We build small-batch robot hardware for university laboratories, which our dealers sell and repair.
The laboratories want a human-sized, five-fingered dexterous robot hand (a right hand) to carry on an arm and study grasping with.

1. Volume: 200 hands a year.
2. Size: no more than 220 mm from wrist face to longest fingertip. The palm is at most 105 mm wide and 60 mm deep, not counting the thumb. All drives and control fit inside.
3. Mass: no more than 500 g, since it comes off the arm's payload.
4. Motion: each finger bends at three places and closes on its own command. It must wrap round objects whose shape isn't known beforehand. The thumb must meet the index finger in a pinch, and swing clear of the flat palm.
5. Tip force: every digit presses with 10 N at its tip for short periods. An open finger bears 10 N pushing it backward.
6. Grasp: hold a 1 kg object in a power grasp for as long as needed.
7. Speed: open hand to fist within 1 second.
8. Life: one million closings without a breakage.
9. Power cut: the hand must let go, so that nobody stays trapped.
10. Surface: it must hold smooth things such as a drinking glass without marking them.
11. Arm: our adapter has four M3 screws on a 40 mm circle, at the corners of a square lined up with the palm. They reach 5 mm into the hand.
12. Supply and control: 6 V at up to 8 A (48 W) through an XT30 plug, and commands over USB-C. Both cables leave at the back of the hand.
13. Surroundings: dry indoor rooms.
14. Repair: dealers replace worn parts with hand tools and want few different spares on the shelf.
15. Our limits: no hard tooling can be commissioned at this volume, and assembly is by hand with bench tools.

The designer's answer:

**1. What the tips ask of the knuckles**

A fingertip presses 84 mm from the knuckle pin.
- Pressing with 10 N asks 10 × 0.084 = 0.84 N m of the knuckle. The same push backward puts 0.84 N m on its open stop.
- A 1 kg object shared by four tips asks 2.45 N × 0.084 = 0.21 N m of each knuckle, without a time limit.

**2. Seven motors for sixteen hinges**

Three hinges in each finger and four in the thumb make sixteen. A small serial-bus servo (0.59 N m at stall) weighs 21.8 g with its output plate.
- One per hinge would take 349 g of the 500 g. A 23 x 12 x 27.5 mm case doesn't fit in a finger 16.5 mm wide and 18 mm deep either.
- Seven take 153 g: one per finger, and three for the thumb's swing, root and curl. Three let the thumb's root and its outer hinges be set separately for a pinch.

All seven are the same servo, so a dealer stocks one.

**3. A cord that closes, springs that open**

Rigid rods would fix the ratio between a finger's hinges, so the finger would stop at first contact. One cord over all three hinges keeps pulling, and the outer links wrap round whatever stopped the first.

A second cord on the same spool could open the finger. But the closing cord's arm at the knuckle grows from 9.5 to 15.4 mm as it bends, so the two wouldn't stay taut together. Springs open the hinges instead. An open knuckle's spring takes only 8.5 N mm, or 0.1 N at the tip.

A crossed cord on equal hubs of 3.2 mm radius makes the last hinge follow the middle one. The knuckle spring is the softest, so a free finger bends there first and then curls.

**4. A spool that is nearly full**

Closing a finger takes 21 + 27.2 = 48.2 mm of cord. On a 9 mm radius that is 307°, and with 40° of first wrap 347°, so the cord never lies on itself. Below 8.6 mm it would.

- Cord pull: 0.59 / 0.009 = 65.6 N, or about 66 N.
- Open knuckle: 65.6 × 9.5 mm = 0.62 N m, or 7.4 N at the tip.
- Bent knuckle: 66 × 15.4 mm = 1.0 N m, or 12 N.

So an open finger falls short of 10 N. A longer arm at the knuckle would need more cord than the spool holds. Servos with the missing third more torque at the same speed would draw about 7.7 × 0.84 / 0.62 = 10.4 A, over the 8 A supply. But speed is to spare: the same motors must be geared down, to 0.59 × 10 / 7 = 0.84 N m for 10 N at the thumb, and an eighth more for friction, or 0.95. That raises the cord pull to 106 N, for which servo gears, cords, bearings, straps and link bar have to be worked out again.

**5. Packing the palm**

Index, middle and ring servos stand upright side by side at 21.6 mm, with 20 mm spools on top. A fourth doesn't fit beside them: their spools lie 84 to 88 mm above the wrist, and the little finger's base reaches down to about 71 mm. Its servo lies across the palm instead.

The thumb's three servos share one frame. The swing servo stands only 3.0 mm in front of the little finger's cradle, so the servo straps are 2.5 mm thick and their screws are countersunk.

**6. Swinging the thumb past its own cords**

The thumb swings 100° on a 2 mm pin that leans 20° toward the little finger. Both thumb cords pass 3 mm from this pin's axis, so the swing changes their length little and the controller takes that up. The pin is held at both ends, so the servo doesn't sit on its axis.

The servo stands 20.8 mm to the side and drives the thumb through a crank and link bar, both on 11.5 mm arms. The crank starts 36° from the bar's line and ends 44° short of it, so it never meets a dead point. The bar carries at most 0.59 / (0.0115 × sin 36°) = 87 N. It is bowed to pass the crank's hub, with only about 0.2 mm to spare at full swing.

The root's cord has an arm of at least 10 mm: 0.66 N m, or 7.9 N at the thumb's tip before its spring.

**7. Nylon links on steel pins**

The seventeen rigid shapes are sintered PA12. Moulding would need seventeen hard tools, and the cord ways and pulley seats, which open to several sides, would take a mill many set-ups. The four fingers use identical pieces.

Hinges are 2 mm steel pins, tight in one piece and free in a 2.15 mm drilled hole in the other. The closing cords run on 23 ball bearings of 2 x 5 x 2.5 mm.

A 10 N backward push puts 0.84 N m / 6.3 mm = 133 N on a knuckle's stop. Over 10.8 mm² that is 12 MPa, well within the 45 MPa or so that sintered nylon bears.

**8. Springs against a million closings**

The knuckle spring is 0.40 mm wire, 4.2 mm across. When open it gives 1.33 N × 6.4 mm = 8.5 N mm, against about 6.4 N mm from the finger's weight, palm down. I estimate a fatigue margin of 1.2 in its hooks.

The curl springs and the thumb root's spring already fill the room that they have. I estimate only about 0.8 for them over full travel. They need longer or wider channels, and springs that reach the knuckle spring's 1.2; the sizes have to be worked out, and may thicken the links.

**9. Skin, power and leads**

Ten silicone pads cover the palm, the fingers' first links and all five tips. The other links stay bare nylon. Seven servos draw 7 × 1.1 = 7.7 A at stall, inside the 8 A. Each has its own fused socket. The controller runs on USB power and shares only ground with the servo supply. Six of the seven leads pass a clip on the servo frame, clear of the little finger's spool. Dry rooms need no seals.

**Making**

- Nylon pieces: sintered, then pin holes drilled in a jig.
- Pads: platinum silicone, cured in shut two-part moulds.
- Springs: coiled music wire; the knuckle spring is wound on a mandrel for its high initial tension.
- Board: FR4, four layers.
- Bought: servos, bearings, pins, screws, inserts, connectors, controller module, cord.

**Assembly**

1. Melt four M3 inserts into the rear shell. Fit the board, the finger servos with their spools, and the straps.
2. Fit the three thumb servos, crank and link bar to the frame, screw it in and plug in all leads.
3. Build the thumb, set it in its pocket, slip in the two bearings of its swing pin, and push in the long pin and the link bar's pin.
4. Build the fingers, then screw on knuckles, bases and knuckle springs.
5. Thread and knot the cords. Bed in each coupling cord with a full grip, then clamp it.
6. Close the front shell with four screws from the back, home the hand and bond the pads.

For service, a cord is renewed with only the front shell off.

**Check against the brief**

1. Volume: met; no piece needs hard tooling.
2. Size: met as drawn; 198 mm long, palm 95 mm wide and 54 mm deep over its pad. The back-up store of point 9 still needs its room.
3. Mass: met so far; 389 g, which leaves 111 g for that store and the new servos and springs.
4. Motion: three bends, separate commands, wrapping and a thumb that swings out beside the palm, met. Pinch to be tested: the tips should meet with the thumb at 65°, 25° and 17° and the index at 90° and 10°. In a hard pinch the finger curls on and rolls toward its nail; how to hold it on its pad has to be worked out before release.
5. Tip force: missed by open fingers (about 7.3 N after the spring) and by the thumb (7 to 8 N); a finger bent to 90° only just reaches it, with 11.9 / 1.125 = 10.6 N after friction. The lower gearing has to make up the rest. Backward push: met at the knuckle's stop, with 12 MPa; the outer hinges' stops are to be tested.
6. Grasp: not shown yet. The torque is there with the knuckles bent 60° or more, where the steady 16.7 N of cord gives 0.25 N m, or 0.23 after the spring, against 0.21. But the servos ease off when hot, so their warming in the closed palm has to be worked out. Open fingers hold 1 kg only briefly; with the lower gearing they would have 16.7 × 0.95 / 0.59 × 9.5 mm = 0.26 N m, or 0.25 after the spring.
7. Speed: 307 / 660 = 0.47 s unloaded, or 0.47 × 0.95 / 0.59 = 0.76 s with the lower gearing; to be tested with springs and cords.
8. Life: missed, by my estimate. The curl and thumb-root springs are the weak spot; they and their channels must grow as section 8 says. Then test them and stock spares. The wear of cords, bearings, pin holes and servo gears over a million closings is still to be worked out and tested too.
9. Power cut: missed as it stands. The motors' torque goes with the 6 V, but friction in the gears can keep the cords taut, and whether the springs turn the gears back far enough is to be tested, and the lower gearing makes it harder. The board needs a back-up store for servos and controller, which unwinds the spools when the 6 V, the USB power or both fail; its size, and its room in the palm, have to be worked out.
10. Surface: to be tested on glass; silicone takes most of the grip, but the bare links, and the nylon ribs that lie flush in the tip pads, can touch too. If they mark the glass or let it slip, the ribs must end below the silicone and the bare links, the thumb's too, need pads.
11. Arm: met; inserts 5.7 mm long, in blind holes.
12. Supply and control: met; 7.7 A, with both ports in the back.
13. Surroundings: met.
14. Repair: met for cords. Spares are few: one servo, one bearing and three springs serve the whole hand, and the four fingers share their pieces. The little finger's servo needs the thumb and its drives out first, and the other three need the finger bases in front of their spools out.
15. Our limits: met; the pads' moulds can be printed, and pins, screws and inserts go in with bench tools.

The model that follows still has the faster servos, the small springs and no back-up store. The store holds up its release, since a person could stay trapped; so do the hard pinch of point 4 and the servos and springs, without which tip force and life are missed.

design.py (build123d, millimetres) builds the pieces and their assembly, and ends with product, the parts list, where each made piece names the folder of its shop programs. Its other words: bodies: what moves as one, the first standing still; joins: how the copies of a body hold; joints: a tree, each at 0 in the pose drawn; loops: pins that close a linkage; couples: gears, screws, belts and cables; springs: their two ends; cables: drawn only; order: each copy with the way it comes from, and how far; show: about six seconds of the product at work; stands: false if it is held, hung or bolted down; mounted: what a wall, door or bench holds; yearly: how many are made in a year; spec: the ratings, loads, sizes and flows of such a product; drives: what moves each axis; tools: tool points with their payload. Part 1 of 3:

FILE: design.py
"""Five-finger tendon hand, right: 16 hinges, 7 servos in the palm, cords to close and springs to open."""

import functools
import math
from types import SimpleNamespace as Sizes

from build123d import *


# ---------------------------------------------------------------- pins, pulleys, cords and screws
PIN, HOOK_PIN = 2.0, 1.0
TIGHT, FREE, HOOK_HOLE, DRILL_OVER = 1.95, 2.1, 0.95, 0.05  # pin holes as printed; a jig then clears each with a drill that much larger
KNURL_L, KNURL_RISE = 2.5, 0.04  # each pin is knurled at its trailing end, and the crests stand this share of its diameter proud
LEAD_IN, TONGUE_EDGE = 0.3, 0.5  # chamfers: at each pin hole, and round each tongue that enters a fork
PULLEY_D, PULLEY_W, PULLEY_SLOT, PULLEY_ROOM = 5.0, 2.5, 2.8, 5.4  # ball bearing MR52ZZ
CORD, CORD_SLIT, THROAT, LEAD = 1.0, 1.5, 1.3, 1.6  # a throat passes the cord and stops its knot
ON_PULLEY = (PULLEY_D + CORD) / 2 + 0.05  # radius of a cord's middle on a pulley
M2_PILOT, M2_CLEAR, M3_PILOT, M3_CLEAR, M3_HEAD_ROOM = 1.6, 2.2, 2.4, 3.3, 6.1
FLANGE_D, FLANGED_L, COUNTERSUNK_L = 5.0, 6.0, 10
LOBE_R, KNOT_R, CROSSBAR_D = 2.5, 4, 2.6  # in a tip link: floor of the pull cord's groove, and the bar that the coupling cord is turned round
BESIDE, KNOT_D, PINCH = 1.05, 3.2, 0.6  # the coupling cord passes the pull cord this far aside; room for a knot; the cord under its clamp
COIL_ROOM, KNUCKLE_COIL_ROOM = 4.2, 4.6  # width of a curl spring's channel, and of a knuckle spring's notch and trough
FLEXION, CMC_FLEXION, ABDUCTION = 90, 55, 100  # the hinges' ranges
PLAY, SNUG = 0.25, 0.15  # a side: where printed pieces move or drop in, and where they locate each other
FAR = 150  # beyond any piece, for cuts that go right through

# ---------------------------------------------------------------- fingers
# A digit's pieces share one frame: X along it from its first hinge, Y toward the pad, Z across.
FINGERS = {"index": (30.1, 106, 3), "middle": (7.3, 106, 0), "ring": (-15.5, 106, -3), "little": (-37.4, 92, -6.5)}  # knuckle x, z, lean
BASE_TOP, BASE_FOOT, BASE_HALF, BASE_FRONT = -4.2, -15.6, 6.6, 6.2
CLOSED_FACE = BASE_FRONT + 0.1  # the end of a first link's pulley block, which lies flat on the finger's base when the knuckle is fully bent
FINGER = Sizes(
    skin=[(-4, 8.25, -5.9, -0.8, 12.3, 2.8), (70, 7.0, -2.9, 1.9, 12.3, 2.6)],  # x, half width, back, crease, top, back bevel
    mid=(43.5, 1.7), last=(65.5, 1.7), tongue=3.5, hub=3.6, cheek=3.8, coupling=3.2,  # the last: floor of the coupling cord's groove at both hinges
    first_side=[(-3.7, -4.8, 1.5), (-3.7, 3.7, 3.6), (CLOSED_FACE, 3.7), (CLOSED_FACE, 13), (30.6, 13), (35.6, 8.2), (37.3, -0.3), (36.8, -1.2), (36.8, -7), (-1.2, -7)],
    first_tongue=[(35, -0.9), (35, 8), (41.3, 8, 1.5), (45.9, 4.2), (43.5, -0.9)],
    second_side=[(38.6, -6), (37.9, -1.4, 2), (40.5, 5.5, 3), (43, 7.4, 4), (50, 9.4, 2), (53.2, 13), (57.8, 13), (57.8, 5.5), (65.5, 5.5), (65.5, -2.1), (64.3, -2.1), (64.3, -6)],
    near_pocket=[(36, -1.1), (40.8, -1.1), (41.2, -2.2), (46, -2.2), (50, 1.2), (50, 14), (36, 14)],
    far_pocket=[(50, 1.2), (64.3, -2.1), (64.3, -6), (72, -6), (72, 14), (55, 14), (55, 4.3), (50, 4.3)],
    floor_groove=[(59, -0.6), (64.6, -2.55), (64.6, -0.6)],
    wall=(50, 55), cord_hole=(6.2, 9.3),
    lobe=[(62.1, 2.6), (64.2, 11, 2.5), (67, 12, 4), (70.8, 12), (70.8, -2.75), (64.3, -3.1), (64.3, -1.5)], lobe_arc=(66.4, 8.3),
    flange=(70, 71.4), tip_half=6.9, tip_top=12,
    nail_plan=[(70, 6.9), (82, 6.8, 30), (92, 5.2, 4.4)], nail_back=[(70, 4.3), (82, 4.2, 30), (92, 3.4, 3)],
    nail_side=[(70, -2.85), (92, -1.5), (92, -0.6), (86, 2.9, 16), (70, 2.9)], nail_levels=(-2.9, 1.9, 2.9), floor=0.2,
    block=[(71, 0), (71, 8), (78, 8, 1.5), (86, 0)], block_half=3.7, rib=[(71, 7), (71, 11.9), (76.6, 11.9, 3.5), (76.6, 7)], rib_half=1.6,
    crossbar=(71.6, -1.4), knot=(72.8, 76.6), clamp=(79, -0.3),
    pad=[(71.4, 6.9, 11.9), (75, 6.87, 11.9), (78, 6.83, 11.6), (81, 6.7, 10.8), (84, 6.3, 9.1), (86.5, 5.7, 6.8), (88.5, 4.9, 4.1), (90, 3.6, 1.2)],  # x, half width, top
    spring_pin=(13, -3.3), spot=3, spring_lug=(38.6, -3.0), channel=-1.1, slit=2.7)  # the last: where the floor of the pull cord's slit starts to rise
FINGER_PULLEYS = [(9.3, 8.3), (17.2, 6.4), (32.8, 6.0)]
FINGER_BLEND, THUMB_BLEND, BASE_CORNER = 0.4, 0.5, 0.8
PAD_START, PAD_THICK, PAD_LEDGE = 15, 1.9, 0.3  # the ten silicone pads are bonded into their seats last
KNUCKLE_BACK, KNUCKLE_FRONT, KNUCKLE_FOOT, KNUCKLE_NOSE, KNUCKLE_SCREW = -3.5, 3.8, -10.6, 3.5, -7.9
STOP_FACE, STOP_BACK = -2.2, -8.9  # the open finger's lug bears on the knuckle's stop on both sides of the spring
SADDLE_H, SADDLE_TAPER = 1.8, 0.6  # its screw draws a knuckle into a tapered saddle, which leaves it no play
KNUCKLE_HUMP = [(STOP_FACE, STOP_BACK + 0.5, 2.8, 6.7), (1.5, STOP_BACK + 0.1, 2.8, 6.7), (15, -5, 4.2, 5.9)]  # x, back, half width there and at its foot
KNUCKLE_LUG = [(STOP_FACE, -4.6), (STOP_FACE, STOP_BACK, 0.4), (1.6, STOP_BACK, 2), (6.5, -4.6)]
KNUCKLE_SPRING_PIN, KNUCKLE_SPRING_END, SPRING_GROOVE = (1, -7.5), (-12.4, -18.6), 5.8
KNUCKLE_STOP = [(BASE_TOP, -3), (STOP_FACE, -3), (STOP_FACE, STOP_BACK), (BASE_TOP + TONGUE_EDGE, STOP_BACK), (BASE_TOP, STOP_BACK + TONGUE_EDGE)]
BASE_PULLEY, BASE_SCREW, BASE_SEAT = (-17, 3.6), (-12.9, 4.4), 2.4
BASE_HOUSING = [(-20.3, 0.7), (-20.3, 8.2), (-17, 8.2), (-14.5, 6.2), (-14.5, 0.7)]
CORD_RISE, CORD_ROOM = 34, 2.4  # the steepest that a pull cord leaves its base pulley, and the way that is kept free for it

# ---------------------------------------------------------------- thumb
THUMB_TILT = 20  # the abduction axis leans toward the little finger; its frame is X along the pocket, Y, Z up the axis
ABDUCTION_AXIS, POCKET_FLOOR, ROOT_FOOT, ROOT_H, ROOT_R = (35.4, -14.5), 2.9, 3.1, 23, 5.2
THUMB_OPEN, THUMB_ROLL, THUMB_RISE, CMC_AT = 6, 15, 8, (19, 0, 7.5)
ROOT_PLAN = [(0, ROOT_R), (11, 4.6), (12, -6.6, 1), (5, -6.4, 6), (0, -ROOT_R)]
ROOT_RAMP = [(-4.2, 16.8, 1), (-2.2, 5.8)]  # the fully bent first link lies on this face, on both sides of the top pulley
ROOT_SIDE = [(-12, -4), (-12, 3), (-18, 4), (-18, 18.4), *ROOT_RAMP, (0, 4.5), (0, -4.5), (-5.2, -5.2), (-5.2, -10), (-6.4, -11.9), (-9.8, -11.7, 1.8), (-9.2, -5.5)]
ROOT_FACET = [(0, -4.9), (6, -11), (30, -11), (30, 11), (0, 11)]  # in plan: where the leaning tongue runs out into the barrel
FORK_FLOOR = 2.6
ROOT_STOP = [(-6, -3), (FORK_FLOOR - 0.05, -3), (FORK_FLOOR - 0.05, -9.4), (-6.4, -11.9), (-7, -9)]  # a skirt from the spring's lug, which stops the first link when the thumb is open
ROOT_TONGUE, ROOT_HUB, ROOT_PULLEY = 4.6, 4.6, (-6.3, 13.9)
ROOT_GUIDES = [(7.2, -1.8, 4.7), (6.2, -4.4, 17.4)]  # flexor and CMC cord: guide pulley x, y and cord level
CMC_PLANE = -1.2  # across the thumb: the CMC cord leaves its guide in this plane, in which its last pulley and its knot lie
ROOT_SPRING_PIN, CMC_SPRING_PIN = (-7.3, -9.8), (4.8, -10.3)  # far enough out that the coil clears the flexor cord at full bend
THUMB_PULLEY, CMC_KNOT = (23.3, 3.4), (14.6, 10.1)
CMC_THROAT = 11.2  # where that cord enters the first link
THUMB = Sizes(
    skin=[(-6, 10.5, -10, -4.8, 12.4, 4), (69, 9.9, -9.6, -4.8, 9.6, 3.8)],
    mid=(35, -2.8), last=(64.5, -4.4), tongue=4.6, hub=3.95, cheek=3.8, coupling=3.6,
    first_side=[(-1.6, -11), (-5.4, -6, 8), (-4.6, 4.8, 4.6), (4.4, 4.8), (8.6, 10.2), (11.4, 13), (21.2, 13), (26.2, 6.3, 8), (28.7, -0.6, 8), (29.2, -5), (29.2, -9, 1.5), (27.2, -11)],
    first_tongue=[(24, -4.4), (24, 7.4), (32.4, 4.7, 2), (37.4, 0.1), (35, -4.4)],
    second_side=[(31.2, -11), (29.2, -9, 1.5), (29.2, -5.2), (29.8, -2.6), (32.2, 1, 4), (42.6, 4, 2), (50.5, 10.8), (55.6, 10.8), (55.6, -0.6), (64.5, -0.6), (64.5, -8.2), (62.6, -8.2), (62.6, -11)],
    near_pocket=[(28, -4.6), (31.2, -4.6), (32.4, -7), (39.5, -7), (45.5, -4.4), (45.5, 14), (28, 14)],
    far_pocket=[(45.5, -4.4), (62.6, -8.3), (62.6, -12), (72, -12), (72, 14), (50.8, 14), (50.8, -1.1), (45.5, -1.1)],
    floor_groove=[(56, -6.5), (62.9, -8.85), (62.9, -6.5)],
    wall=(45.5, 50.8), cord_hole=(2.4, 6.4),
    lobe=[(61, -3.6), (63.3, 7.8, 2.5), (66, 8.8, 4), (69.8, 8.8), (69.8, -9.45), (62.6, -9.6), (62.6, -7.4)], lobe_arc=(65.6, 5.1),
    flange=(69, 70.4), tip_half=9.6, tip_top=8.8,
    nail_plan=[(69, 9.6), (83, 9.4, 40), (93.5, 7.8, 6)], nail_back=[(69, 6), (83, 5.9, 40), (93.5, 5, 4)],
    nail_side=[(69, -9.55), (93.5, -8.9), (93.5, -7.8), (87, -4.4, 18), (69, -3.4)], nail_levels=(-9.6, -4.8, -3.4), floor=-6.6,
    block=[(70, -6.8), (70, 3), (76, 3, 1.5), (82, -2.6, 8), (89, -6.8)], block_half=4.4, rib=[(70, 2), (70, 8.7), (77.5, 8.4, 4), (77.5, 0)], rib_half=1.8,
    crossbar=(71, -8.1), knot=(72.2, 76.6), clamp=(79, -7.3),
    pad=[(70.4, 9.6, 8.7), (74, 9.55, 8.6), (78, 9.5, 8.2), (82, 9.3, 7.1), (85.5, 8.9, 5.1), (88.5, 8.2, 2), (90.6, 7.2, -1.8), (92, 5.4, -5.6)],
    spring_pin=(5.6, -7), spot=2.4, spring_lug=(31, -6.8), channel=-4.8, slit=0.1)
SPRING_EARS, EAR_FLANKS = [(-0.5, -9), (4.6, -14.6, 3.4), (10.5, -9)], [(-8, 6.9), (-14, 5.3)]

# ---------------------------------------------------------------- springs
# Close-wound music wire. necks: from the coil to the middle of the pin or screw at each end, so that the coil clears lug and flange;
# wound_in: initial tension, N. The odd quarter turn sets a knuckle spring's two loops square to each other. Wire sizes
KNUCKLE_SPRING = Sizes(wire=0.4, outer=4.2, coils=28.75, necks=(1.5, 2.6), holds=(HOOK_PIN, 2), wound_in=1.1)  # 0.17 N/mm, 1.3 to 3.1 N
CURL_SPRING = Sizes(wire=0.51, outer=3.56, coils=35.5, necks=(1.9, 1.9), holds=(HOOK_PIN, HOOK_PIN), wound_in=2.3)  # 0.68 N/mm, 4.5 to 11 N
CMC_SPRING = Sizes(wire=0.48, outer=4.37, coils=14.5, necks=(1.9, 1.9), holds=(HOOK_PIN, HOOK_PIN), wound_in=1.2)  # 0.63 N/mm, 1.8 to 6.8 N

# ---------------------------------------------------------------- servos, spools and the abduction linkage
# A servo's frame: Z along its shaft from the top of the case, X toward the case's short end.
CASE_SHORT, CASE_LONG, CASE_HALF, CASE_H = 6, 17, 6, 27.5  # servo sizes
EAR_OUT, EAR_TOP, EAR_UNDER, EAR_HOLE, EAR_SPREAD = 4.5, -7, -8.5, 2.6, 3.5
SPLINE_D, SPLINE_TEETH, SPLINE_TOP, LEAD_EXIT = 5, 25, 4.6, -25
PLATE_D, PLATE_BACK, PLATE_FACE, PLATE_HUB, PLATE_HUB_FOOT, PLATE_CIRCLE = 14.5, 4, 6, 6.4, 2.2, 11
SPOOL_R, SPOOL_FLANGE, SPOOL_FACE, GROOVE, GROOVE_W, SPOOL_LIP = 9, 10, 8, 5.9, 1.4, 0.8
SPOOL_NOTCH = 0.8  # the front shell's seam stands this far off the ring finger's spool, which its cord draws that way
SPOOL_FOOT, FIRST_WRAP = 3.5, 40  # a cord lies 40 degrees round its spool when open and 347 at most, so never on itself
KNOT_CIRCLE, KNOT_SEAT, KEEPER = 15.8, 2.6, 1.4  # its knot lies in a seat under the foot, behind a bridge of the rim
KNOT_ROOM, SPOOL_LEDGE = 3.5, 1.5  # the shell is dished this far under the foot, from a ledge that leaves its webs and screw bosses whole
FINGER_SERVOS, FINGER_SERVO_Y, FINGER_SPOOL_Z = {"index": 20.6, "middle": -1, "ring": -22.6}, 10, 86.2
LITTLE_SPOOL, LITTLE_TILT = (-33.5, 11.5, 44.7), 3
CMC_SPOOL = (33.1, 9, 31.2)
FLEXOR_SPOOL = (23.1, 13.7)  # in the thumb's tilted frame
CRANK_AXIS, CRANK_TOP, CRANK_R, CRANK_ANGLE, DISK_R, LUG_R = (14.6, -14.5), 13, 11.5, 36, 10, 3
BAR_LEVEL, BAR_T, BAR_W, BAR_BOW, BAR_EYE, DISK_FOOT, DISK_TOP = 7.8, 2.8, 4, 2.2, 2.7, 3.4, 12.6
DISK_WEB = 2
STRAP_OFF, STRAP_W, STRAP_T = CASE_HALF + PLAY + 2, 6, 2.5  # a strap holds each finger servo against its cord's 66 N
STRAP_DOWN = dict.fromkeys(FINGER_SERVOS, EAR_UNDER - STRAP_W / 2) | {"little": -15.4}  # the upright servos rest an ear on theirs

# ---------------------------------------------------------------- palm
PALM = [  # z, little-finger side, thumb side, front, back
    (0, -35, 34.5, -23.6, 23.6), (8, -39.2, 39.8, -26, 24.9), (16, -42.4, 43.4, -27, 25.6), (24, -44.4, 45.6, -27.2, 25.9),
    (32, -45.6, 46.8, -27, 25.9), (40, -46.5, 47, -26.5, 25.7), (48, -47, 46.6, -25.6, 25.4), (56, -47.4, 45.8, -24.4, 24.9),
    (64, -47.6, 44.9, -22.8, 24.3), (72, -47.8, 43.8, -20.7, 23.6), (80, -47.9, 42.6, -18.2, 22.8), (88, -48, 41.4, -15.2, 21.9),
    (96, -48, 40.1, -11.9, 20.9), (104, -48, 38.8, -8.4, 19.8)]
FULL_FRONT, FULL_BACK = 2.5, 3.8  # how square the section is; 2 is an ellipse
REAR_WALL, FRONT_WALL, WRIST_PLATE, PALM_TOP, ROOM_TOP = 2, 2.4, 3.7, 101.7, 88.5
TOP_BLEND, WRIST_BLEND, BROW_BLEND = 1, 1.5, 2.2
REAR_TOP = [(-50, 85.8), (-33.8, 88.1), (-33.8, 89.4), (-21.5, PALM_TOP, 3), (42, PALM_TOP)]
FINGER_ROOM = [(-9.4, 5.5), (-6.4, 6.8), (-4, 9), (30, 9)]  # half the section that is kept clear round the foot of a finger
KNUCKLE_SLOPE = [(12.5, PALM_TOP), (23.5, 87.2)]
FRONT_TOP = [(-52, 82), (-42, 77.4, 10), (-32, 78, 10), (-20, 93, 9), (5, 94, 60), (33, 92.2, 10), (44, 94)]
FRONT_BROW = [(1, 1.6), (-6, 1.2), (-11, 0), (-16, -3.5), (-21, -9)]  # y, and how far the top edge rises there
PAD_OUTLINE = [(-17, 85.3, 9), (37.3, 84, 6), (41, 58, 5), (15.5, 48.8, 12), (10.5, 29.3, 10), (-34.8, 13.6, 11), (-40, 66.5, 10), (-25, 73.5, 12)]
PAD_RECESS, PAD_PROUD, PAD_BEVEL = 0.8, 0.9, 3.5  # the palm's pad
POCKET = [(2.6, -30), (2.6, 14.8), (27.6, 14.8, 4.5), (25.7, 26.6), (49, 26.6), (52.6, 21.8), (70, 15.5), (70, -30)]
POCKET_ARCH = [(-26, 34), (-10.5, 53.5, 5), (-1.5, 39.5), (-1.5, 34)]
ARCH_BEVEL = [(-28, 34), (-12, 58, 6), (-1.5, 39.5), (-1.5, 34)]  # the arch widens to this at the outside
POCKET_BACK = [(37, -7.5), (40, -7.5), (54, 6.5), (54, 9), (37, 9)]
SHELL_SCREWS, SHELL_SEAT, SPIGOT = [(34.2, 80), (43.6, 51), (-42.6, 69), (-36.6, 24.5)], 4, 5
FRAME_SCREWS, FRAME_BACK, FRAME_FRONT = [(23, 45.2), (-16, 27), (17, 49)], -4.2, -8.3
FRAME_SPIGOT, FRAME_SPIGOT_H, FRAME_FIT = 4.4, 1.2, 0.1  # round the first two screws: they line up the two seats of the abduction pin
FRAME_SLOT = 0.5  # the far spigot's socket and screw hole are this much longer than wide, along the line to the near one
FRAME_PIER = [(18.6, 37), (26.5, 37), (26.5, 52.3), (14.2, 52.3), (14.2, 67), (11.2, 67), (11.2, 50), (13.6, 50)]  # tied to the finger servos' cradle
FRAME_RIB = [(-17.5, 27), (-14.5, 27), (-14.5, 36), (-17.5, 36)]  # from the far post to the little finger's cradle
WEB_FRONT, SLOT_MOUTH = 9, 8.4  # webs between and behind the finger spools carry the knuckle bar; the slots are square only this far out
LEAD_CLIP, LEAD_LANE, CLIP_WALL, CLIP_H = (-26.4, -9, 31), 1.9, 1.4, 3
INSERT_CIRCLE, INSERT_D, INSERT_L = 40, 4, 5.7
SLOT_H, SLOT_L = 3.4, 20.6

# ---------------------------------------------------------------- board
BOARD_Z, BOARD_T = 8.8, 1.6
BOARD = [(-26.8, -17.8, 2), (-5, -17.8, 1), (-5, 0.5, 1), (6.6, 0.5, 1), (6.6, 21.5, 1), (-15.6, 21.5, 0.8), (-15.6, 19.6, 0.8), (-30.2, 19.6, 0.5), (-33.8, 7, 3), (-33.8, -10.6, 2)]  # outline
BOARD_SCREWS, BOARD_REST = [(-16.9, -10), (-10, -14.4)], (-26.4, -5.9)  # the screws lie in front of the cradles, where a long driver passes; a post stands under the sockets
USB_X, USB_MOUTH, POWER_X, POWER_MOUTH = -4.3, 23.2, -23, 21.3
MODULE_L, MODULE_W, MODULE_T, MODULE_SETBACK = 21, 17.8, 1, 1.25  # XIAO ESP32-S3; its edge lies this far behind its USB-C mouth
PORT_LEVEL = BOARD_Z + BOARD_T + 2.6
POWER_PINS = [(POWER_X + side * 2.5, POWER_MOUTH - 13.1) for side in (1, -1)]
SOCKET_COLUMNS, SOCKET_ROW, SOCKET_PITCH, SOCKET_H, PLUG_TOP = (-23, -29.8), -14.8, 6.2, 4.2, 5.6
SOCKETS = {name: (SOCKET_COLUMNS[column], SOCKET_ROW + row * SOCKET_PITCH) for name, column, row in (
    ("ring", 1, 3), ("little", 0, 3), ("index", 1, 2), ("middle", 0, 2), ("CMC", 1, 1), ("flexor", 0, 1), ("abduction", 0, 0))}  # from the back, as they are plugged


# ================================================================ frames
def finger_frame(name):
    x, z, lean = FINGERS[name]
    return Pos(x, 0, z) * Rot(0, lean, 0) * Plane((0, 0, 0), (0, 0, 1), (1, 0, 0)).location


def spot(frame, *point):
    return (frame * Pos(*point)).position


def way(frame, *direction):
    return spot(frame, *direction) - frame.position


def polar(centre, radius, angle):
    return centre[0] + radius * math.cos(math.radians(angle)), centre[1] + radius * math.sin(math.radians(angle))


def spring_line(anchor, pin, bend):
    """The frame of a spring whose pin has turned about the hinge by bend: X runs from its anchor to that pin."""
    return Plane(anchor, spot(Rot(0, 0, bend), *pin) - Vector(anchor), (0, 0, 1)).location


TILTED = Rot(0, -THUMB_TILT, 0)
ROOT = TILTED * Pos(*ABDUCTION_AXIS, ROOT_FOOT) * Rot(0, 0, THUMB_OPEN)
ON_ROOT = Pos(*CMC_AT) * Rot(THUMB_ROLL, 0, 0) * Plane.XZ.location * Rot(0, 0, THUMB_RISE)
THUMB_FRAME = ROOT * ON_ROOT
CRANK = TILTED * Pos(*CRANK_AXIS, 0) * Rot(0, 0, -CRANK_ANGLE)
ROOT_LUG = polar((0, 0), CRANK_R, -CRANK_ANGLE - THUMB_OPEN)
BAR_L = ABDUCTION_AXIS[0] - CRANK_AXIS[0]
BAR = TILTED * Pos(*polar(CRANK_AXIS, CRANK_R, -CRANK_ANGLE), BAR_LEVEL)
SERVOS = {
    "abduction": TILTED * Plane((*CRANK_AXIS, CRANK_TOP), (1, 0, 0), (0, 0, -1)).location,
    "CMC": Plane(Vector(CMC_SPOOL) + (0, 0, GROOVE), (0, 1, 0), (0, 0, -1)).location,
    "flexor": TILTED * Plane((*FLEXOR_SPOOL, ROOT_FOOT + ROOT_GUIDES[0][2] + GROOVE), (0, 1, 0), (0, 0, -1)).location,
    **{name: Plane((x, FINGER_SERVO_Y, FINGER_SPOOL_Z - GROOVE), (0, 1, 0), (0, 0, 1)).location for name, x in FINGER_SERVOS.items()},
    "little": Pos(*LITTLE_SPOOL) * Rot(0, -LITTLE_TILT, 0) * Plane((GROOVE, 0, 0), (0, 1, 0), (-1, 0, 0)).location}
EAR_HOLES = [(x, y) for x in (-CASE_LONG - EAR_HOLE, CASE_SHORT + EAR_HOLE) for y in (-EAR_SPREAD, EAR_SPREAD)]
FRAME_HOLES = [SERVOS[name] * Pos(*hole, EAR_TOP) for name, count in (("abduction", 4), ("CMC", 2), ("flexor", 2)) for hole in EAR_HOLES[:count]]
STRAPS = [SERVOS[name] * Plane((-CASE_LONG, 0, down), (0, 0, 1), (-1, 0, 0)).location for name, down in STRAP_DOWN.items()]
STRAP_HOLES = [(0, side * STRAP_OFF) for side in (-1, 1)]
INSERTS = [polar((0, 0), INSERT_CIRCLE / 2, 45 + 90 * k) for k in range(4)]
SPRING_RUN = (Vector(KNUCKLE_SPRING_END) - Vector(KNUCKLE_SPRING_PIN)).normalized()
SPRING_SEAT = Plane(KNUCKLE_SPRING_END, SPRING_RUN, (-SPRING_RUN.Y, SPRING_RUN.X, 0))  # Z stands out of the back, along the anchor screw
PLAN = Plane((0, 0, 0), (1, 0, 0), (0, 1, 0))  # a digit seen from its pad
CUT, KEEP = Mode.SUBTRACT, Mode.INTERSECT
FOOTED = (Align.CENTER, Align.CENTER, Align.MIN)


# ================================================================ features
def outline(corners, plane=Plane.XY):
    """A sketch through corners (x, y) or (x, y, radius)."""
    points, runs = [Vector(c[0], c[1]) for c in corners], []
    for k, (corner, here) in enumerate(zip(corners, points)):
        if len(corner) < 3 or not corner[2]:
            runs.append([here])
            continue
        back, on = (points[k - 1] - here).normalized(), (points[(k + 1) % len(points)] - here).normalized()
        half = math.radians(back.get_angle(on)) / 2
        leg, sag = corner[2] / math.tan(half), corner[2] / math.sin(half) - corner[2]
        runs.append([here + back * leg, here + (back + on).normalized() * sag, here + on * leg])
    edges = []
    for run, following in zip(runs, runs[1:] + runs[:1]):
        edges += [Edge.make_three_point_arc(*run)] if len(run) == 3 else []
        edges.append(Edge.make_line(run[-1], following[0]))
    return plane * Face(Wire(edges))


def slab(corners, low, high, plane=Plane.XY, mode=Mode.ADD):
    """Extrudes an outline from low to high along its plane's normal."""
    extrude(outline(corners, plane.offset(low)), high - low, plane.z_dir, mode=mode)


def block(xs, ys, zs, frame=Location(), mode=Mode.ADD, radius=0):
    slab([(xs[i], ys[j], radius) for i, j in ((0, 0), (1, 0), (1, 1), (0, 1))], *zs, Plane(frame), mode)


def barrel(at, d, low, high, plane=Plane.XY, mode=Mode.ADD):
    with Locations(plane.location * Pos(*at, low)):
        Cylinder(d / 2, high - low, align=FOOTED, mode=mode)


def hole(at, d, low=-FAR, high=FAR, plane=Plane.XY):
    barrel(at, d, low, high, plane, CUT)


def sink(at, level, side, d, wide, plane=Plane.XY):
    """A 90 degree countersink from d out to wide at that level, open toward side."""
    with Locations(plane.location * Pos(*at, level - side * (wide - d) / 2) * Rot(90 - 90 * side, 0, 0)):
        Cone(d / 2, wide / 2 + 0.2, (wide - d) / 2 + 0.2, align=FOOTED, mode=CUT)


def long_hole(place, d, travel, low, high, taper=0):
    """A hole drawn out by travel along X of place. It is d wide at low; with a taper of -45 it opens toward high as a countersink."""
    with BuildSketch(Plane(place).offset(low)) as mouth:
        SlotCenterToCenter(travel, d)
    extrude(mouth.sketch, high - low, taper=taper, mode=CUT)


def pin_bore(at, d, low, high, mouth=2.8, plane=Plane.XY):
    """A pin's hole with a lead-in at low and at high. Beyond them it opens to a mouth, on whose floor the press punch stops with the pin flush."""
    place, ends = plane.location * Pos(*at), []
    for level, out in ((low, -1), (high, 1)):
        ends.append([(d / 2, level - out * LEAD_IN), (d / 2 + LEAD_IN, level), (mouth / 2, level), (mouth / 2, level + out * 12), (0, level + out * 12)])
    revolve(outline(ends[0][::-1] + ends[1], Plane(place * Plane.XZ.location)), Axis(place.position, plane.z_dir), mode=CUT)


def pulley_nest(place, heading):
    """A pulley slides in from that heading against a round end, which centres it for its pin."""
    half = PULLEY_ROOM / 2
    slab(mirrored([(-half, half, half - 0.05), (12, half)]), *across(PULLEY_SLOT / 2), Plane(place * Rot(0, 0, heading)), CUT)


def cord_rise(frame):
    """Frees a pull cord's way from its base pulley to the bent finger, under a round roof."""
    way_out = Plane(frame * Pos(*BASE_PULLEY) * Rot(0, 0, CORD_RISE) * Plane.YZ.location)
    slab(mirrored([(-2, CORD_ROOM / 2), (ON_PULLEY + 1, CORD_ROOM / 2, CORD_ROOM / 2 - 0.05)]), 0, 12, way_out, CUT)


def spring_trough(frame=Location()):
    """Room for a knuckle spring's coil where it comes nearest to the hinge, with the finger fully bent."""
    line = frame * spring_line(KNUCKLE_SPRING_END, KNUCKLE_SPRING_PIN, FLEXION)
    hole((0, 0), KNUCKLE_COIL_ROOM, KNUCKLE_SPRING.necks[1] - 0.2, 30, Plane(line * Plane.YZ.location))


def mirrored(half):
    """A symmetric outline from its half on the +y side."""
    return half + [(c[0], -c[1], *c[2:]) for c in reversed(half)]


def across(half):
    return -half, half


def facing_back(frame=Location()):
    """The plane (x, z) of a frame; levels on it count toward the palm side."""
    return Plane(frame * Plane.XZ.location)


# ================================================================ finger and thumb links
def skin_row(digit, x):
    a, b = digit.skin
    return [p + (q - p) * (x - a[0]) / (b[0] - a[0]) for p, q in zip(a, b)]


def digit_section(x, half, back, crease, top, bevel):
    return outline(mirrored([(back, half - bevel, 0.8), (crease, half), (top, half, 0.85 * half)]), Plane.YZ.offset(x))


def digit_skin(digit):
    loft([digit_section(*row) for row in digit.skin], ruled=True)


def blend_end(link, low, high, radius):
    """Rounds the rim of a link's end, which lies between these two places along it."""
    boxes = {edge: edge.bounding_box() for edge in link.edges()}
    fillet([edge for edge, box in boxes.items() if low <= box.min.X and box.max.X <= high and box.size.X + box.size.Y > 0.001], radius)


def hinge_hole(digit, at):
    """Tight in both cheeks, with a lead-in at each mouth."""
    hole(at, TIGHT)
    for side in (-1, 1):
        sink(at, side * skin_row(digit, at[0])[1], side, TIGHT, PIN + 2 * LEAD_IN)


def hook_hole(at, spot_d):
    """For the 1 x 10 pin that a spring hooks on, with a spot face at each end."""
    pin_bore(at, HOOK_HOLE, *across(5), spot_d)


def tongue(side, half, pin=None, hub=0):
    """What goes between the cheeks of the next link, with a lead-in round both faces."""
    with BuildPart() as part:
        slab(side, *across(half))
        if pin:
            barrel(pin, 2 * hub, *across(half))
        faces = part.faces().sort_by(Axis.Z)
        chamfer(faces[0].edges() + faces[-1].edges(), TONGUE_EDGE)
    add(part.part)


def first_link_end(digit):
    """The slit tongue of the middle hinge, and the channel for the long spring."""
    (x, y), r = digit.mid, digit.coupling
    tongue(digit.first_tongue, digit.tongue, digit.mid, digit.hub)
    slab([(x - 8.5, digit.slit), (x, y + r), (x, y + 1.4), (FAR, y + 1.4), (FAR, 9.2), (x - 8.5, 9.2)], *across(CORD_SLIT / 2), mode=CUT)
    # The coupling cord rises from its knot through a closed throat and wraps a quarter of the hub, so that its arm stays the same.
    # The pocket takes the whole knot, clear of the spring and its lug
    roof = digit.channel + KNOT_D + SNUG
    throat = x - math.sqrt(r ** 2 - (roof - y) ** 2) - THROAT / 2
    slab([(throat - THROAT / 2, y - 1), (throat - THROAT / 2, 9.2), (FAR, 9.2), (FAR, y), (x, y), (x, y - 1)], BESIDE - THROAT / 2, BESIDE + THROAT / 2, mode=CUT)
    barrel(digit.mid, 2 * r, *across(2))
    hole((throat, -BESIDE), KNOT_D, digit.channel - 1, roof, PLAN)
    block((digit.spring_pin[0] - 2.6, FAR), (-FAR, digit.channel), across(COIL_ROOM / 2), mode=CUT)
    pin_bore(digit.mid, FREE, *across(digit.tongue))
    hook_hole(digit.spring_pin, digit.spot)


def pulley_window(at, heading=-90, mouth=2.8):
    """A pulley goes in from the spring channel, or from the link's end."""
    pulley_nest(Pos(*at), heading)
    pin_bore(at, TIGHT, *across(5), mouth)


@functools.cache
def pad_bed():
    """The first link under its pad: a ledge along each side and the rounded core."""
    with BuildPart() as bed:
        rows = [skin_row(FINGER, x) for x in (PAD_START - 6, FINGER.mid[0] + 4)]
        loft([outline(mirrored([(-12, 15), (crease + PAD_LEDGE, 15), (crease + PAD_LEDGE, half - PAD_THICK), (top - PAD_THICK, half - PAD_THICK, 0.85 * half - PAD_THICK)]), Plane.YZ.offset(x))
              for x, half, _, crease, top, _ in rows], ruled=True)
    return bed.part


@functools.cache
def first_link_blank():
    with BuildPart() as blank:
        digit_skin(FINGER)
        slab(FINGER.first_side, *across(12), mode=KEEP)
        blend_end(blank, -5, 8, FINGER_BLEND)
    return blank.part


def link_pad_dome():
    with BuildPart() as dome:
        add(first_link_blank())
        block((PAD_START, FAR), across(FAR), across(FAR), mode=KEEP)
    return dome.part


@functools.cache
def make_link_pad():
    with BuildPart() as pad:
        add(link_pad_dome())
        add(pad_bed(), mode=CUT)
    return pad.part


@functools.cache
def make_first_link():
    with BuildPart() as recess:
        block((PAD_START, FINGER.mid[0]), (-2, 14), across(12))
        add(pad_bed(), mode=CUT)
    gap = FINGER.tongue + PLAY
    with BuildPart() as link:
        add(first_link_blank())
        add(recess.part, mode=CUT)
        loft([outline(mirrored([(back, half, 1), (-3, foot)]), Plane.YZ.offset(x)) for x, back, half, foot in KNUCKLE_HUMP], ruled=True)
        slab(KNUCKLE_LUG, *across(5))
        slab([(-5, -10), (STOP_FACE, -10), (STOP_FACE, -4), (4, -4, 3.9), (4, 0), (6.5, 0), (6.5, -BASE_TOP), (-5, -BASE_TOP)], *across(gap), mode=CUT)  # fork round the knuckle and the base's tongue
        block((-5, KNUCKLE_SPRING_PIN[0] + 1.6), (-FAR, 0), across(KNUCKLE_COIL_ROOM / 2), mode=CUT)  # notch for the knuckle spring
        first_link_end(FINGER)
        block((6, FINGER_PULLEYS[2][0] + 2.4), (2.1, 9.2), across(CORD_SLIT / 2), mode=CUT)  # cord way
        block((6, PAD_START - 0.6), (8, 14), across(CORD_SLIT / 2), mode=CUT)
        for pulley, heading in zip(FINGER_PULLEYS, (180, -90, -90)):
            pulley_window(pulley, heading)
        hinge_hole(FINGER, (0, 0))
        hook_hole(KNUCKLE_SPRING_PIN, 2)
    return link.part


@functools.cache
def make_thumb_first_link():
    with BuildPart() as link:
        digit_skin(THUMB)
        slab(THUMB.first_side, *across(12), mode=KEEP)
        blend_end(link, -6, 12, THUMB_BLEND)
        blend_end(link, 21, 30, THUMB_BLEND)
        with BuildPart():
            slab(SPRING_EARS, *across(12))
            slab(mirrored(EAR_FLANKS), *across(FAR), Plane.YZ, KEEP)
        slab([(-8, -16), (FORK_FLOOR, -16), (FORK_FLOOR, -5.5), (5.4, -3), (5.4, 6), (-8, 6)], *across(ROOT_TONGUE + PLAY), mode=CUT)  # fork round the root
        first_link_end(THUMB)
        block((0, CMC_SPRING_PIN[0] + 3.2), (-FAR, THUMB.channel), across(2.5), mode=CUT)  # room for both hooks
        slab([(4, -4.2), (28, -0.8), (28, 14), (THUMB_PULLEY[0] + 1, 14), (THUMB_PULLEY[0] + 1, 5), (THUMB_PULLEY[0] - 3, 3), (4, 0)], *across(CORD_SLIT / 2), mode=CUT)  # flexor's way
        pulley_window(THUMB_PULLEY, mouth=3)
        # The CMC cord comes in by a slit and a closed throat, and its knot lies in a pocket behind that; its tail is tucked through to a second slot
        x, y = CMC_KNOT
        block((6, CMC_THROAT), (y - 0.9, 14), (CMC_PLANE - CORD_SLIT / 2, CMC_PLANE + CORD_SLIT / 2), mode=CUT)
        hole((y, CMC_PLANE), THROAT, CMC_THROAT - 1, x, Plane.YZ)
        sink((y, CMC_PLANE), CMC_THROAT, -1, THROAT, THROAT + LEAD_IN, Plane.YZ)
        hole((x, -CMC_PLANE), KNOT_D, y - KNOT_D / 2, FAR, PLAN)
        block((x - 2.6, x + 1), (y - 1.4, FAR), (2.2, 3.7), mode=CUT)
        block((x - 0.8, x + 0.8), (y - 1.4, y + 0.2), (CMC_PLANE, 3), mode=CUT)
        bent = Plane(Rot(0, 0, -CMC_FLEXION) * Pos(0, 0, CMC_PLANE))
        hole(ROOT_PULLEY, PULLEY_ROOM + 2 * PLAY, *across(PULLEY_SLOT / 2 + PLAY), bent)  # clears the root's top pulley when fully bent
        hinge_hole(THUMB, (0, 0))
        hook_hole(CMC_SPRING_PIN, 2)
    return link.part

def second_link(digit, blend):
    gap, (x, y), (wall_from, wall_to) = digit.tongue + PLAY, digit.last, digit.wall
    reach, half = digit.tip_top - y + 0.3, digit.tip_half + 0.3
    with BuildPart() as link:
        digit_skin(digit)
        slab(digit.second_side, *across(12), mode=KEEP)
        blend_end(link, 0, wall_to + 0.1, blend)
        # The bridge is hollowed to the section of the tip, which lies against it when fully bent.
        slab(mirrored([(x + 6, half + 1), (x - reach + half * 0.9, half + 1), (x - reach, half * 0.82, half * 0.78)]), y + digit.cheek, FAR, PLAN, CUT)
        with BuildPart(mode=Mode.PRIVATE) as cheeks:
            digit_skin(digit)
            barrel(digit.last, 2 * digit.cheek, *across(12), mode=KEEP)
            block((x - 0.5, FAR), across(FAR), across(FAR), mode=KEEP)
        add(cheeks.part)
        barrel(digit.spring_lug, 3.6, *across(5.2))
        slab(digit.near_pocket, *across(gap), mode=CUT)
        slab(digit.far_pocket, *across(gap), mode=CUT)  # with the lower hole, for the coupling cord
        slab(digit.floor_groove, *across(1.1), mode=CUT)
        low, roof = digit.cord_hole  # upper hole, for the pull cord, which bears on its rounded roof
        slab([(wall_from - 1, low), (wall_to + 1, low), (wall_to + 1, roof + 2), (wall_to - 0.7, roof, 2), (wall_from + 1.2, roof, 2), (wall_from - 1, roof + 2)], *across(CORD_SLIT / 2), mode=CUT)
        (lug_x, lug_y), lug_r = digit.spring_lug, CURL_SPRING.necks[1] - PLAY  # the coil's end swings round the lug
        slab([(0, -FAR), (lug_x - lug_r, -FAR), (lug_x - lug_r, lug_y + lug_r, lug_r), (lug_x + 4, lug_y + lug_r), (lug_x + 4, lug_y + 4), (0, lug_y + 4)], *across(COIL_ROOM / 2), mode=CUT)
        block((0, lug_x + 2.6), (-FAR, digit.channel + 0.4), across(0.6), mode=CUT)  # slit for the spring's hook
        hinge_hole(digit, digit.mid)
        hinge_hole(digit, digit.last)
        hook_hole(digit.spring_lug, 2)
    return link.part


@functools.cache
def make_middle_link():
    return second_link(FINGER, FINGER_BLEND)


@functools.cache
def make_thumb_second_link():
    return second_link(THUMB, THUMB_BLEND)


def pad_seat(digit):
    """Hollows the nail to a dish, and raises the block and rib that the pad is bonded to."""
    rim = digit.nail_levels[2] + 0.5
    plans = [[(digit.flange[1], points[0][1] - inset), (points[1][0], points[1][1] - inset, points[1][2]), (points[2][0] - end, points[2][1] - inset, points[2][2] - inset)]
             for points, inset, end in ((digit.nail_plan, 2.2, 2.2), (digit.nail_plan, 0.9, 0.9))]
    loft([outline(mirrored(plan), PLAN.offset(level)) for plan, level in zip(plans, (digit.floor, rim))], ruled=True, mode=CUT)
    slab(digit.block, *across(digit.block_half))
    slab(digit.rib, *across(digit.rib_half))


def tip_link(digit):
    back, crease, rim = digit.nail_levels
    (bar_x, bar_y), (knot_from, knot_to), (lobe_x, lobe_y) = digit.crossbar, digit.knot, digit.lobe_arc
    with BuildPart() as link:
        loft([outline(mirrored(plan), PLAN.offset(level)) for plan, level in ((digit.nail_back, back), (digit.nail_plan, crease), (digit.nail_plan, rim + 0.2))], ruled=True)
        slab(digit.nail_side, *across(12), mode=KEEP)
        slab(mirrored([(crease, digit.tip_half), (digit.tip_top, digit.tip_half, 0.85 * digit.tip_half)]), *digit.flange, Plane.YZ)
        pad_seat(digit)
        tongue(digit.lobe, digit.tongue, digit.last, digit.hub)
        # The pull cord runs over the lobe and down to its knot; the coupling cord round the back of the hub.
        floor = lobe_y + LOBE_R
        slab([(0, -FAR), (lobe_x - LOBE_R, -FAR), (lobe_x - LOBE_R, floor, LOBE_R), (knot_from + 0.6, floor, KNOT_R), (knot_from + 0.6, back + 2),
              (knot_to - 1, back + 2), (knot_to - 1, FAR), (0, FAR)], *across(THROAT / 2), mode=CUT)
        block((0, bar_x), (-FAR, digit.last[1] - 1), across(THROAT / 2), mode=CUT)
        block(digit.knot, (-FAR, back + 5), across(2), mode=CUT)
        block((bar_x - 4.3, bar_x - 1.2), across(1.8), (-FAR, bar_y + 2.6), PLAN.location, CUT, 1.1)
        block((bar_x - 2, knot_from + 1), (-FAR, bar_y + 2.6), across(1.2), mode=CUT)
        barrel(digit.last, 2 * digit.coupling, *across(1.9))
        barrel(digit.crossbar, CROSSBAR_D, *across(2.1))
        hole((digit.clamp[0], 0), FLANGE_D + 0.5, -FAR, digit.clamp[1], PLAN)
        hole((digit.clamp[0], 0), M2_PILOT, -FAR, FAR, PLAN)
        pin_bore(digit.last, FREE, *across(digit.tongue))
    return link.part


@functools.cache
def make_tip_link():
    return tip_link(FINGER)


@functools.cache
def make_thumb_tip():
    return tip_link(THUMB)


def tip_dome(digit):
    low = digit.floor - 1.5
    with BuildPart() as dome:
        loft([outline(mirrored([(low, half), (top, half, min(0.85 * half, 0.9 * (top - low)))]), Plane.YZ.offset(x)) for x, half, top in digit.pad])
    return dome.part


def tip_bed(digit):
    """What a tip pad lies on: the rim and dish of the nail, the block and the rib."""
    with BuildPart() as bed:
        start, end = digit.nail_side[-1], digit.nail_side[2]
        slab([(start[0] - 10, -20), (end[0] + 10, -20), (end[0] + 10, end[1]), *digit.nail_side[2:], (start[0] - 10, start[1])], *across(20))
        pad_seat(digit)
        block((start[0], digit.rib[2][0]), (digit.rib[0][1], digit.tip_top + 1), across(digit.rib_half))
    return bed.part


def tip_pad(digit):
    with BuildPart() as pad:
        add(tip_dome(digit))
        add(tip_bed(digit), mode=CUT)
    return pad.part


@functools.cache
def make_tip_pad():
    return tip_pad(FINGER)


@functools.cache
def make_thumb_pad():
    return tip_pad(THUMB)


def saddle(top, half):
    """The section of a knuckle's tapered back, and of what lies above it."""
    return mirrored([(KNUCKLE_BACK, FINGER.tongue - SADDLE_TAPER), (KNUCKLE_BACK + SADDLE_H, FINGER.tongue), (KNUCKLE_BACK + SADDLE_H, half), (top, half)])


@functools.cache
def make_knuckle():
    with BuildPart() as corners:
        block((KNUCKLE_FOOT - 1, BASE_TOP), (KNUCKLE_BACK - 1, 0), across(5))
        slab(saddle(1, 6), KNUCKLE_FOOT - 2, 0, Plane.YZ, CUT)
    with BuildPart() as knuckle:
        tongue([(KNUCKLE_FOOT, KNUCKLE_BACK), (KNUCKLE_NOSE, KNUCKLE_BACK, 3.4), (KNUCKLE_NOSE, KNUCKLE_FRONT, 3.2), (KNUCKLE_FOOT, KNUCKLE_FRONT, 0.8)], FINGER.tongue)
        add(corners.part, mode=CUT)
        slab(KNUCKLE_STOP, *across(FINGER.tongue))  # stops the first link when the finger is open
        spring_trough()
        pin_bore((0, 0), FREE, *across(FINGER.tongue))
        hole((KNUCKLE_SCREW, 0), M3_PILOT, plane=PLAN)
    return knuckle.part


@functools.cache
def make_finger_base():
    screw_x, screw_z = BASE_SCREW
    with BuildPart() as base:
        block((BASE_FOOT, BASE_TOP), (KNUCKLE_BACK, BASE_FRONT), across(BASE_HALF))
        chamfer(base.edges().filter_by(Axis.X).group_by(Axis.Y)[0], 1)  # leads it into its seat, and clears the spool beside it
        slab(mirrored([(-FAR, BASE_HALF), (BASE_TOP, BASE_HALF, BASE_CORNER)]), *across(FAR), PLAN, KEEP)
        block((KNUCKLE_FOOT + 0.5, 0), (-FAR, KNUCKLE_BACK + SADDLE_H + PLAY), across(FAR), mode=CUT)  # over the knuckle's saddle
        slab(mirrored([(BASE_TOP - 1, 4.2), (BASE_TOP, 4.2), (BASE_TOP, 2.9, BASE_CORNER), (-0.3, 2.9, 2.8)]), KNUCKLE_FRONT + 0.2, BASE_FRONT, PLAN)
        slab(BASE_HOUSING, *across(5))
        block((KNUCKLE_FOOT - 0.2, 0), (-FAR, KNUCKLE_FRONT + 0.2), across(FINGER.tongue + SNUG), mode=CUT)
        x, y = BASE_PULLEY
        pulley_nest(Pos(x, y), 180)
        slab([(-FAR, y - 4), (x, y - 4), (x, y + 3.8), (-FAR, y + 3.8)], *across(PULLEY_SLOT / 2), mode=CUT)
        # The roof keeps the cord on the pulley, and ends before the cord rises to the bent finger
        block((x - 1.6, x + 5), (BASE_FRONT - 0.5, FAR), across(CORD_ROOM / 2), mode=CUT)
        pin_bore(BASE_PULLEY, TIGHT, *across(5), 2.7)
        for side in (-1, 1):
            hole((screw_x, side * screw_z), M2_CLEAR, plane=PLAN)
            sink((screw_x, side * screw_z), BASE_SEAT, 1, M2_CLEAR - 0.2, 4, PLAN)
            block((screw_x - 2.2, screw_x + 2.2), (side * (screw_z - 2.2), side * 10), (BASE_SEAT, FAR), PLAN.location, CUT, 2.1)
            block((-FAR, screw_x), (side * 5, side * 10), (BASE_SEAT, FAR), PLAN.location, CUT)
    return base.part


@functools.cache
def make_thumb_root():
    flexing, bar_level = Plane(ON_ROOT), BAR_LEVEL - ROOT_FOOT
    with BuildPart() as leaning:
        slab(ROOT_SIDE, *across(ROOT_TONGUE))
        slab(ROOT_STOP, *across(ROOT_TONGUE))
        tongue(mirrored([(-ROOT_HUB, 1), (0, 1)]), ROOT_TONGUE, (0, 0), ROOT_HUB)
    with BuildPart() as root:
        add(ON_ROOT * leaning.part)
        slab(ROOT_FACET, -12, ROOT_H, mode=KEEP)
        slab(ROOT_PLAN, 0, ROOT_H)
        barrel((0, 0), 2 * ROOT_R, 0, ROOT_H)
        # Forked lug for the link bar
        barrel(ROOT_LUG, 2 * LUG_R, 0, 10)
        block((ROOT_LUG[0] - LUG_R, ROOT_LUG[0] + LUG_R - 0.4), (ROOT_LUG[1], -4), (0, 10))
        block((-6, 13.5), (-14, -3.9), (bar_level - BAR_T / 2 - PLAY, bar_level + BAR_T / 2 + PLAY), mode=CUT)
        hole(ROOT_LUG, TIGHT, -1, 10)
        for level in (0, bar_level + BAR_T / 2 + PLAY):
            sink(ROOT_LUG, level, -1, TIGHT, TIGHT + 2 * LEAD_IN)
        # Each cord wraps a pulley on the abduction pin, and crosses to a guide pulley. It runs between the two ledges of each pulley's nest
        for (x, y, level), (mouth, floor) in zip(ROOT_GUIDES, ((0, 10), (ROOT_H, ROOT_H - 10))):
            slot, band = ((level - half, level + half) for half in (PULLEY_SLOT / 2, CORD_SLIT / 2))
            pulley_nest(Pos(0, 0, level), 180)
            block((-9, -1.4), across(9), slot, mode=CUT)
            hole((0, 0), 2 * ON_PULLEY + CORD_SLIT, *band)
            block((-2, x), (-4, 2.6), band, mode=CUT)
            pulley_nest(Pos(x, y, level), 90)
            block((x - 2.2, x + 2.2), (-12, y), slot, mode=CUT)
            sink((0, 0), slot[1], -1, FREE, FREE + 2 * LEAD_IN)
            hole((x, y), TIGHT, *sorted((floor, 2 * mouth - floor)))
            sink((x, y), mouth, 1 if mouth else -1, TIGHT, TIGHT + 2 * LEAD_IN)
        pin_bore((0, 0), FREE, 0, ROOT_H)
        # The flexor passes under a pulley on the CMC pin, which goes in from the back
        pulley_nest(ON_ROOT, -90)
        slab([(-12, -3.4), (-4, -4), (-1, -4), (-1, 0), (-12, 0.4)], *across(PULLEY_SLOT / 2), flexing, CUT)
        block((-2, FAR), (-4, 2.7), across(CORD_SLIT / 2), ON_ROOT, CUT)
        # The CMC cord passes under the pulley at the top
        (x, y), plane = ROOT_PULLEY, ON_ROOT * Pos(0, 0, CMC_PLANE)
        pulley_nest(plane * Pos(x, y), 45)
        slab([(x - 6, y - 4.2), (FAR, y - 4.2), (FAR, y), (x, y), (x, y - 1), (x - 6, y - 1)], *across(CORD_ROOM / 2 - 0.3), Plane(plane), CUT)
        room = CMC_SPRING.outer / 2 + PLAY  # for the spring's coil, from open to fully bent
        for bend in (0, CMC_FLEXION):
            block((CMC_SPRING.necks[0] - PLAY, 30), (-30, room), across(room), ON_ROOT * spring_line(ROOT_SPRING_PIN, CMC_SPRING_PIN, bend), CUT)
        block((-FAR, 0), (-FAR, ROOT_SPRING_PIN[1] + 2.3), across(0.7), ON_ROOT, CUT)
        for at, d, mouth in (((0, 0), FREE, 2.8), (ROOT_PULLEY, TIGHT, 2.7), (ROOT_SPRING_PIN, HOOK_HOLE, 2)):
            pin_bore(at, d, *across(ROOT_TONGUE), mouth, flexing)
    return root.part


# ================================================================ spools and linkage
def plate_holes(first=0):
    return [polar((0, 0), PLATE_CIRCLE / 2, first + 120 * k) for k in range(3)]


@functools.cache
def make_spool():
    low, high, floor, bore = GROOVE - GROOVE_W / 2, GROOVE + GROOVE_W / 2, SPOOL_R - CORD / 2 - 0.05, PLATE_D / 2 + 0.1
    with BuildPart() as spool:
        revolve(outline([(2.8, PLATE_FACE), (bore, PLATE_FACE), (bore, SPOOL_FOOT + LEAD_IN), (bore + LEAD_IN, SPOOL_FOOT), (SPOOL_FLANGE - 0.6, SPOOL_FOOT),
                         (SPOOL_FLANGE, low - SPOOL_LIP), (SPOOL_FLANGE, low), (floor, low), (floor, high), (SPOOL_FLANGE, high), (SPOOL_FLANGE, high + SPOOL_LIP),
                         (floor + 0.6, high + SPOOL_LIP), (floor, SPOOL_FACE), (2.8, SPOOL_FACE)], Plane.XZ), Axis.Z)
        for at in plate_holes(60):
            hole(at, M2_CLEAR)
        # A knotted cord is threaded up through this throat, which the plate closes inside and the rim outside, and is renewed with the spool in place
        half = [(THROAT / 2, 0), (THROAT / 2, low - 0.3, 1), (THROAT, low + 0.1), (THROAT, high)]
        slab(half + [(-y, *rest) for y, *rest in reversed(half)], bore - 0.3, SPOOL_FLANGE - KEEPER, Plane.YZ, CUT)
        sink((KNOT_CIRCLE / 2, 0), SPOOL_FOOT, -1, CORD, KNOT_SEAT)  # seats the knot
    return spool.part


def crank_disk(low, high, lug_low, lug_high):
    barrel((0, 0), 2 * DISK_R, low, high)
    slab(mirrored([(0, LUG_R), (CRANK_R + LUG_R, LUG_R, LUG_R - 0.05)]), low, high)
    revolve(outline([(PLATE_D / 2, lug_low), (20, lug_low), (20, lug_high), (PLATE_D / 2, lug_high)], Plane.XZ), Axis.Z, mode=CUT)  # the link bar swings here
    pin_bore((CRANK_R, 0), TIGHT, *((low, lug_low) if lug_low > low else (lug_high, high)))


@functools.cache
def make_lower_disk():
    face = CRANK_TOP - PLATE_FACE
    with BuildPart() as disk:
        crank_disk(DISK_FOOT, face, BAR_LEVEL - BAR_T / 2 - PLAY, FAR)
        hole((0, 0), 5)
        for at in plate_holes(60):
            hole(at, M2_CLEAR)
            hole(at, 4.3, -FAR, face - DISK_WEB)
        for at in plate_holes():
            hole(at, M2_CLEAR, face - 0.8, FAR)  # room for the tips of the other disk's screws
    return disk.part


@functools.cache
def make_upper_disk():
    back = CRANK_TOP - PLATE_BACK
    with BuildPart() as disk:
        crank_disk(back, DISK_TOP, -FAR, BAR_LEVEL + BAR_T / 2 + PLAY)
        hole((0, 0), PLATE_HUB + 0.2)
        hole((0, 0), PLATE_CIRCLE + 4.4, back + DISK_WEB, FAR)
        for at in plate_holes():
            hole(at, M2_CLEAR)
        for at in plate_holes(60):
            hole(at, M2_CLEAR, -FAR, back + 0.8)
    return disk.part


@functools.cache
def make_link_bar():
    half = BAR_W / 2
    with BuildPart() as bar:
        slab([(0, half), (BAR_L / 2, half - BAR_BOW, 30), (BAR_L, half), (BAR_L, -half), (BAR_L / 2, -half - BAR_BOW, 30), (0, -half)], *across(BAR_T / 2))
        for x in (0, BAR_L):
            barrel((x, 0), 2 * BAR_EYE, *across(BAR_T / 2))
            pin_bore((x, 0), FREE, *across(BAR_T / 2))
    return bar.part


# ================================================================ palm
def palm_section(z, left, right, front, back, wall):
    middle, half, points = (left + right) / 2, (right - left) / 2 - wall, []
    for k in range(36):
        c, s = math.cos(math.radians(10 * k - 95)), math.sin(math.radians(10 * k - 95))
        depth, full = (back - wall, FULL_BACK) if s > 0 else (-front - wall, FULL_FRONT)
        r = (abs(c) ** full + abs(s) ** full) ** (-1 / full)
        points.append((middle + half * r * c, depth * r * s, z))
    return Face(Wire([Edge.make_spline(points, periodic=True, parameters=list(range(37)))]))


@functools.cache
def palm_skin(wall=0):
    """The palm's outer body, or what lies that far inside it."""
    with BuildPart() as skin:
        loft([palm_section(*row, wall) for row in PALM])
    return skin.part


def heel_line():
    """Where the wrist plate rises into the floor of the thumb's pocket, as (x, z)."""
    far = spot(TILTED, 70, 0, POCKET_FLOOR)
    start = (WRIST_PLATE - POCKET_FLOOR / math.cos(math.radians(THUMB_TILT))) / math.tan(math.radians(THUMB_TILT))
    return [(far.X, far.Z), (start, WRIST_PLATE), (-70, WRIST_PLATE)]


def servo_room(frame, mouth):
    """Room for a servo and its spool, which go in from the palm side."""
    half = across(CASE_HALF + PLAY)
    block((-40, CASE_SHORT), half, (-CASE_H - 0.3, PLATE_BACK), frame, CUT)
    slab(mirrored([(-40, half[1]), (CASE_SHORT + EAR_OUT + PLAY, half[1], 2)]), EAR_UNDER - 0.2, EAR_TOP + 0.2, Plane(frame), CUT)
    slab(mirrored([(-30, 7.9), (7.9, 7.9, 7.8)]), PLATE_BACK, SPOOL_FACE + 2, Plane(frame), CUT)  # screw heads
    rim = SLOT_L / 2 - 0.05
    slab(mirrored([(-20, rim), (rim, rim, rim - 0.05)]), SPOOL_LEDGE, SPOOL_FACE + 0.3, Plane(frame), CUT)  # the spool
    with Locations(frame * Pos(0, 0, SPOOL_FOOT - KNOT_ROOM)):  # the knot that goes round under it
        Cone(PLATE_D / 2, rim - 0.05, KNOT_ROOM - SPOOL_FOOT + SPOOL_LEDGE, align=FOOTED, mode=CUT)
    block((mouth, 30), across(SLOT_L / 2), (GROOVE - SLOT_H / 2, GROOVE + SLOT_H / 2), frame, CUT)  # the spool's rim shows in this slot
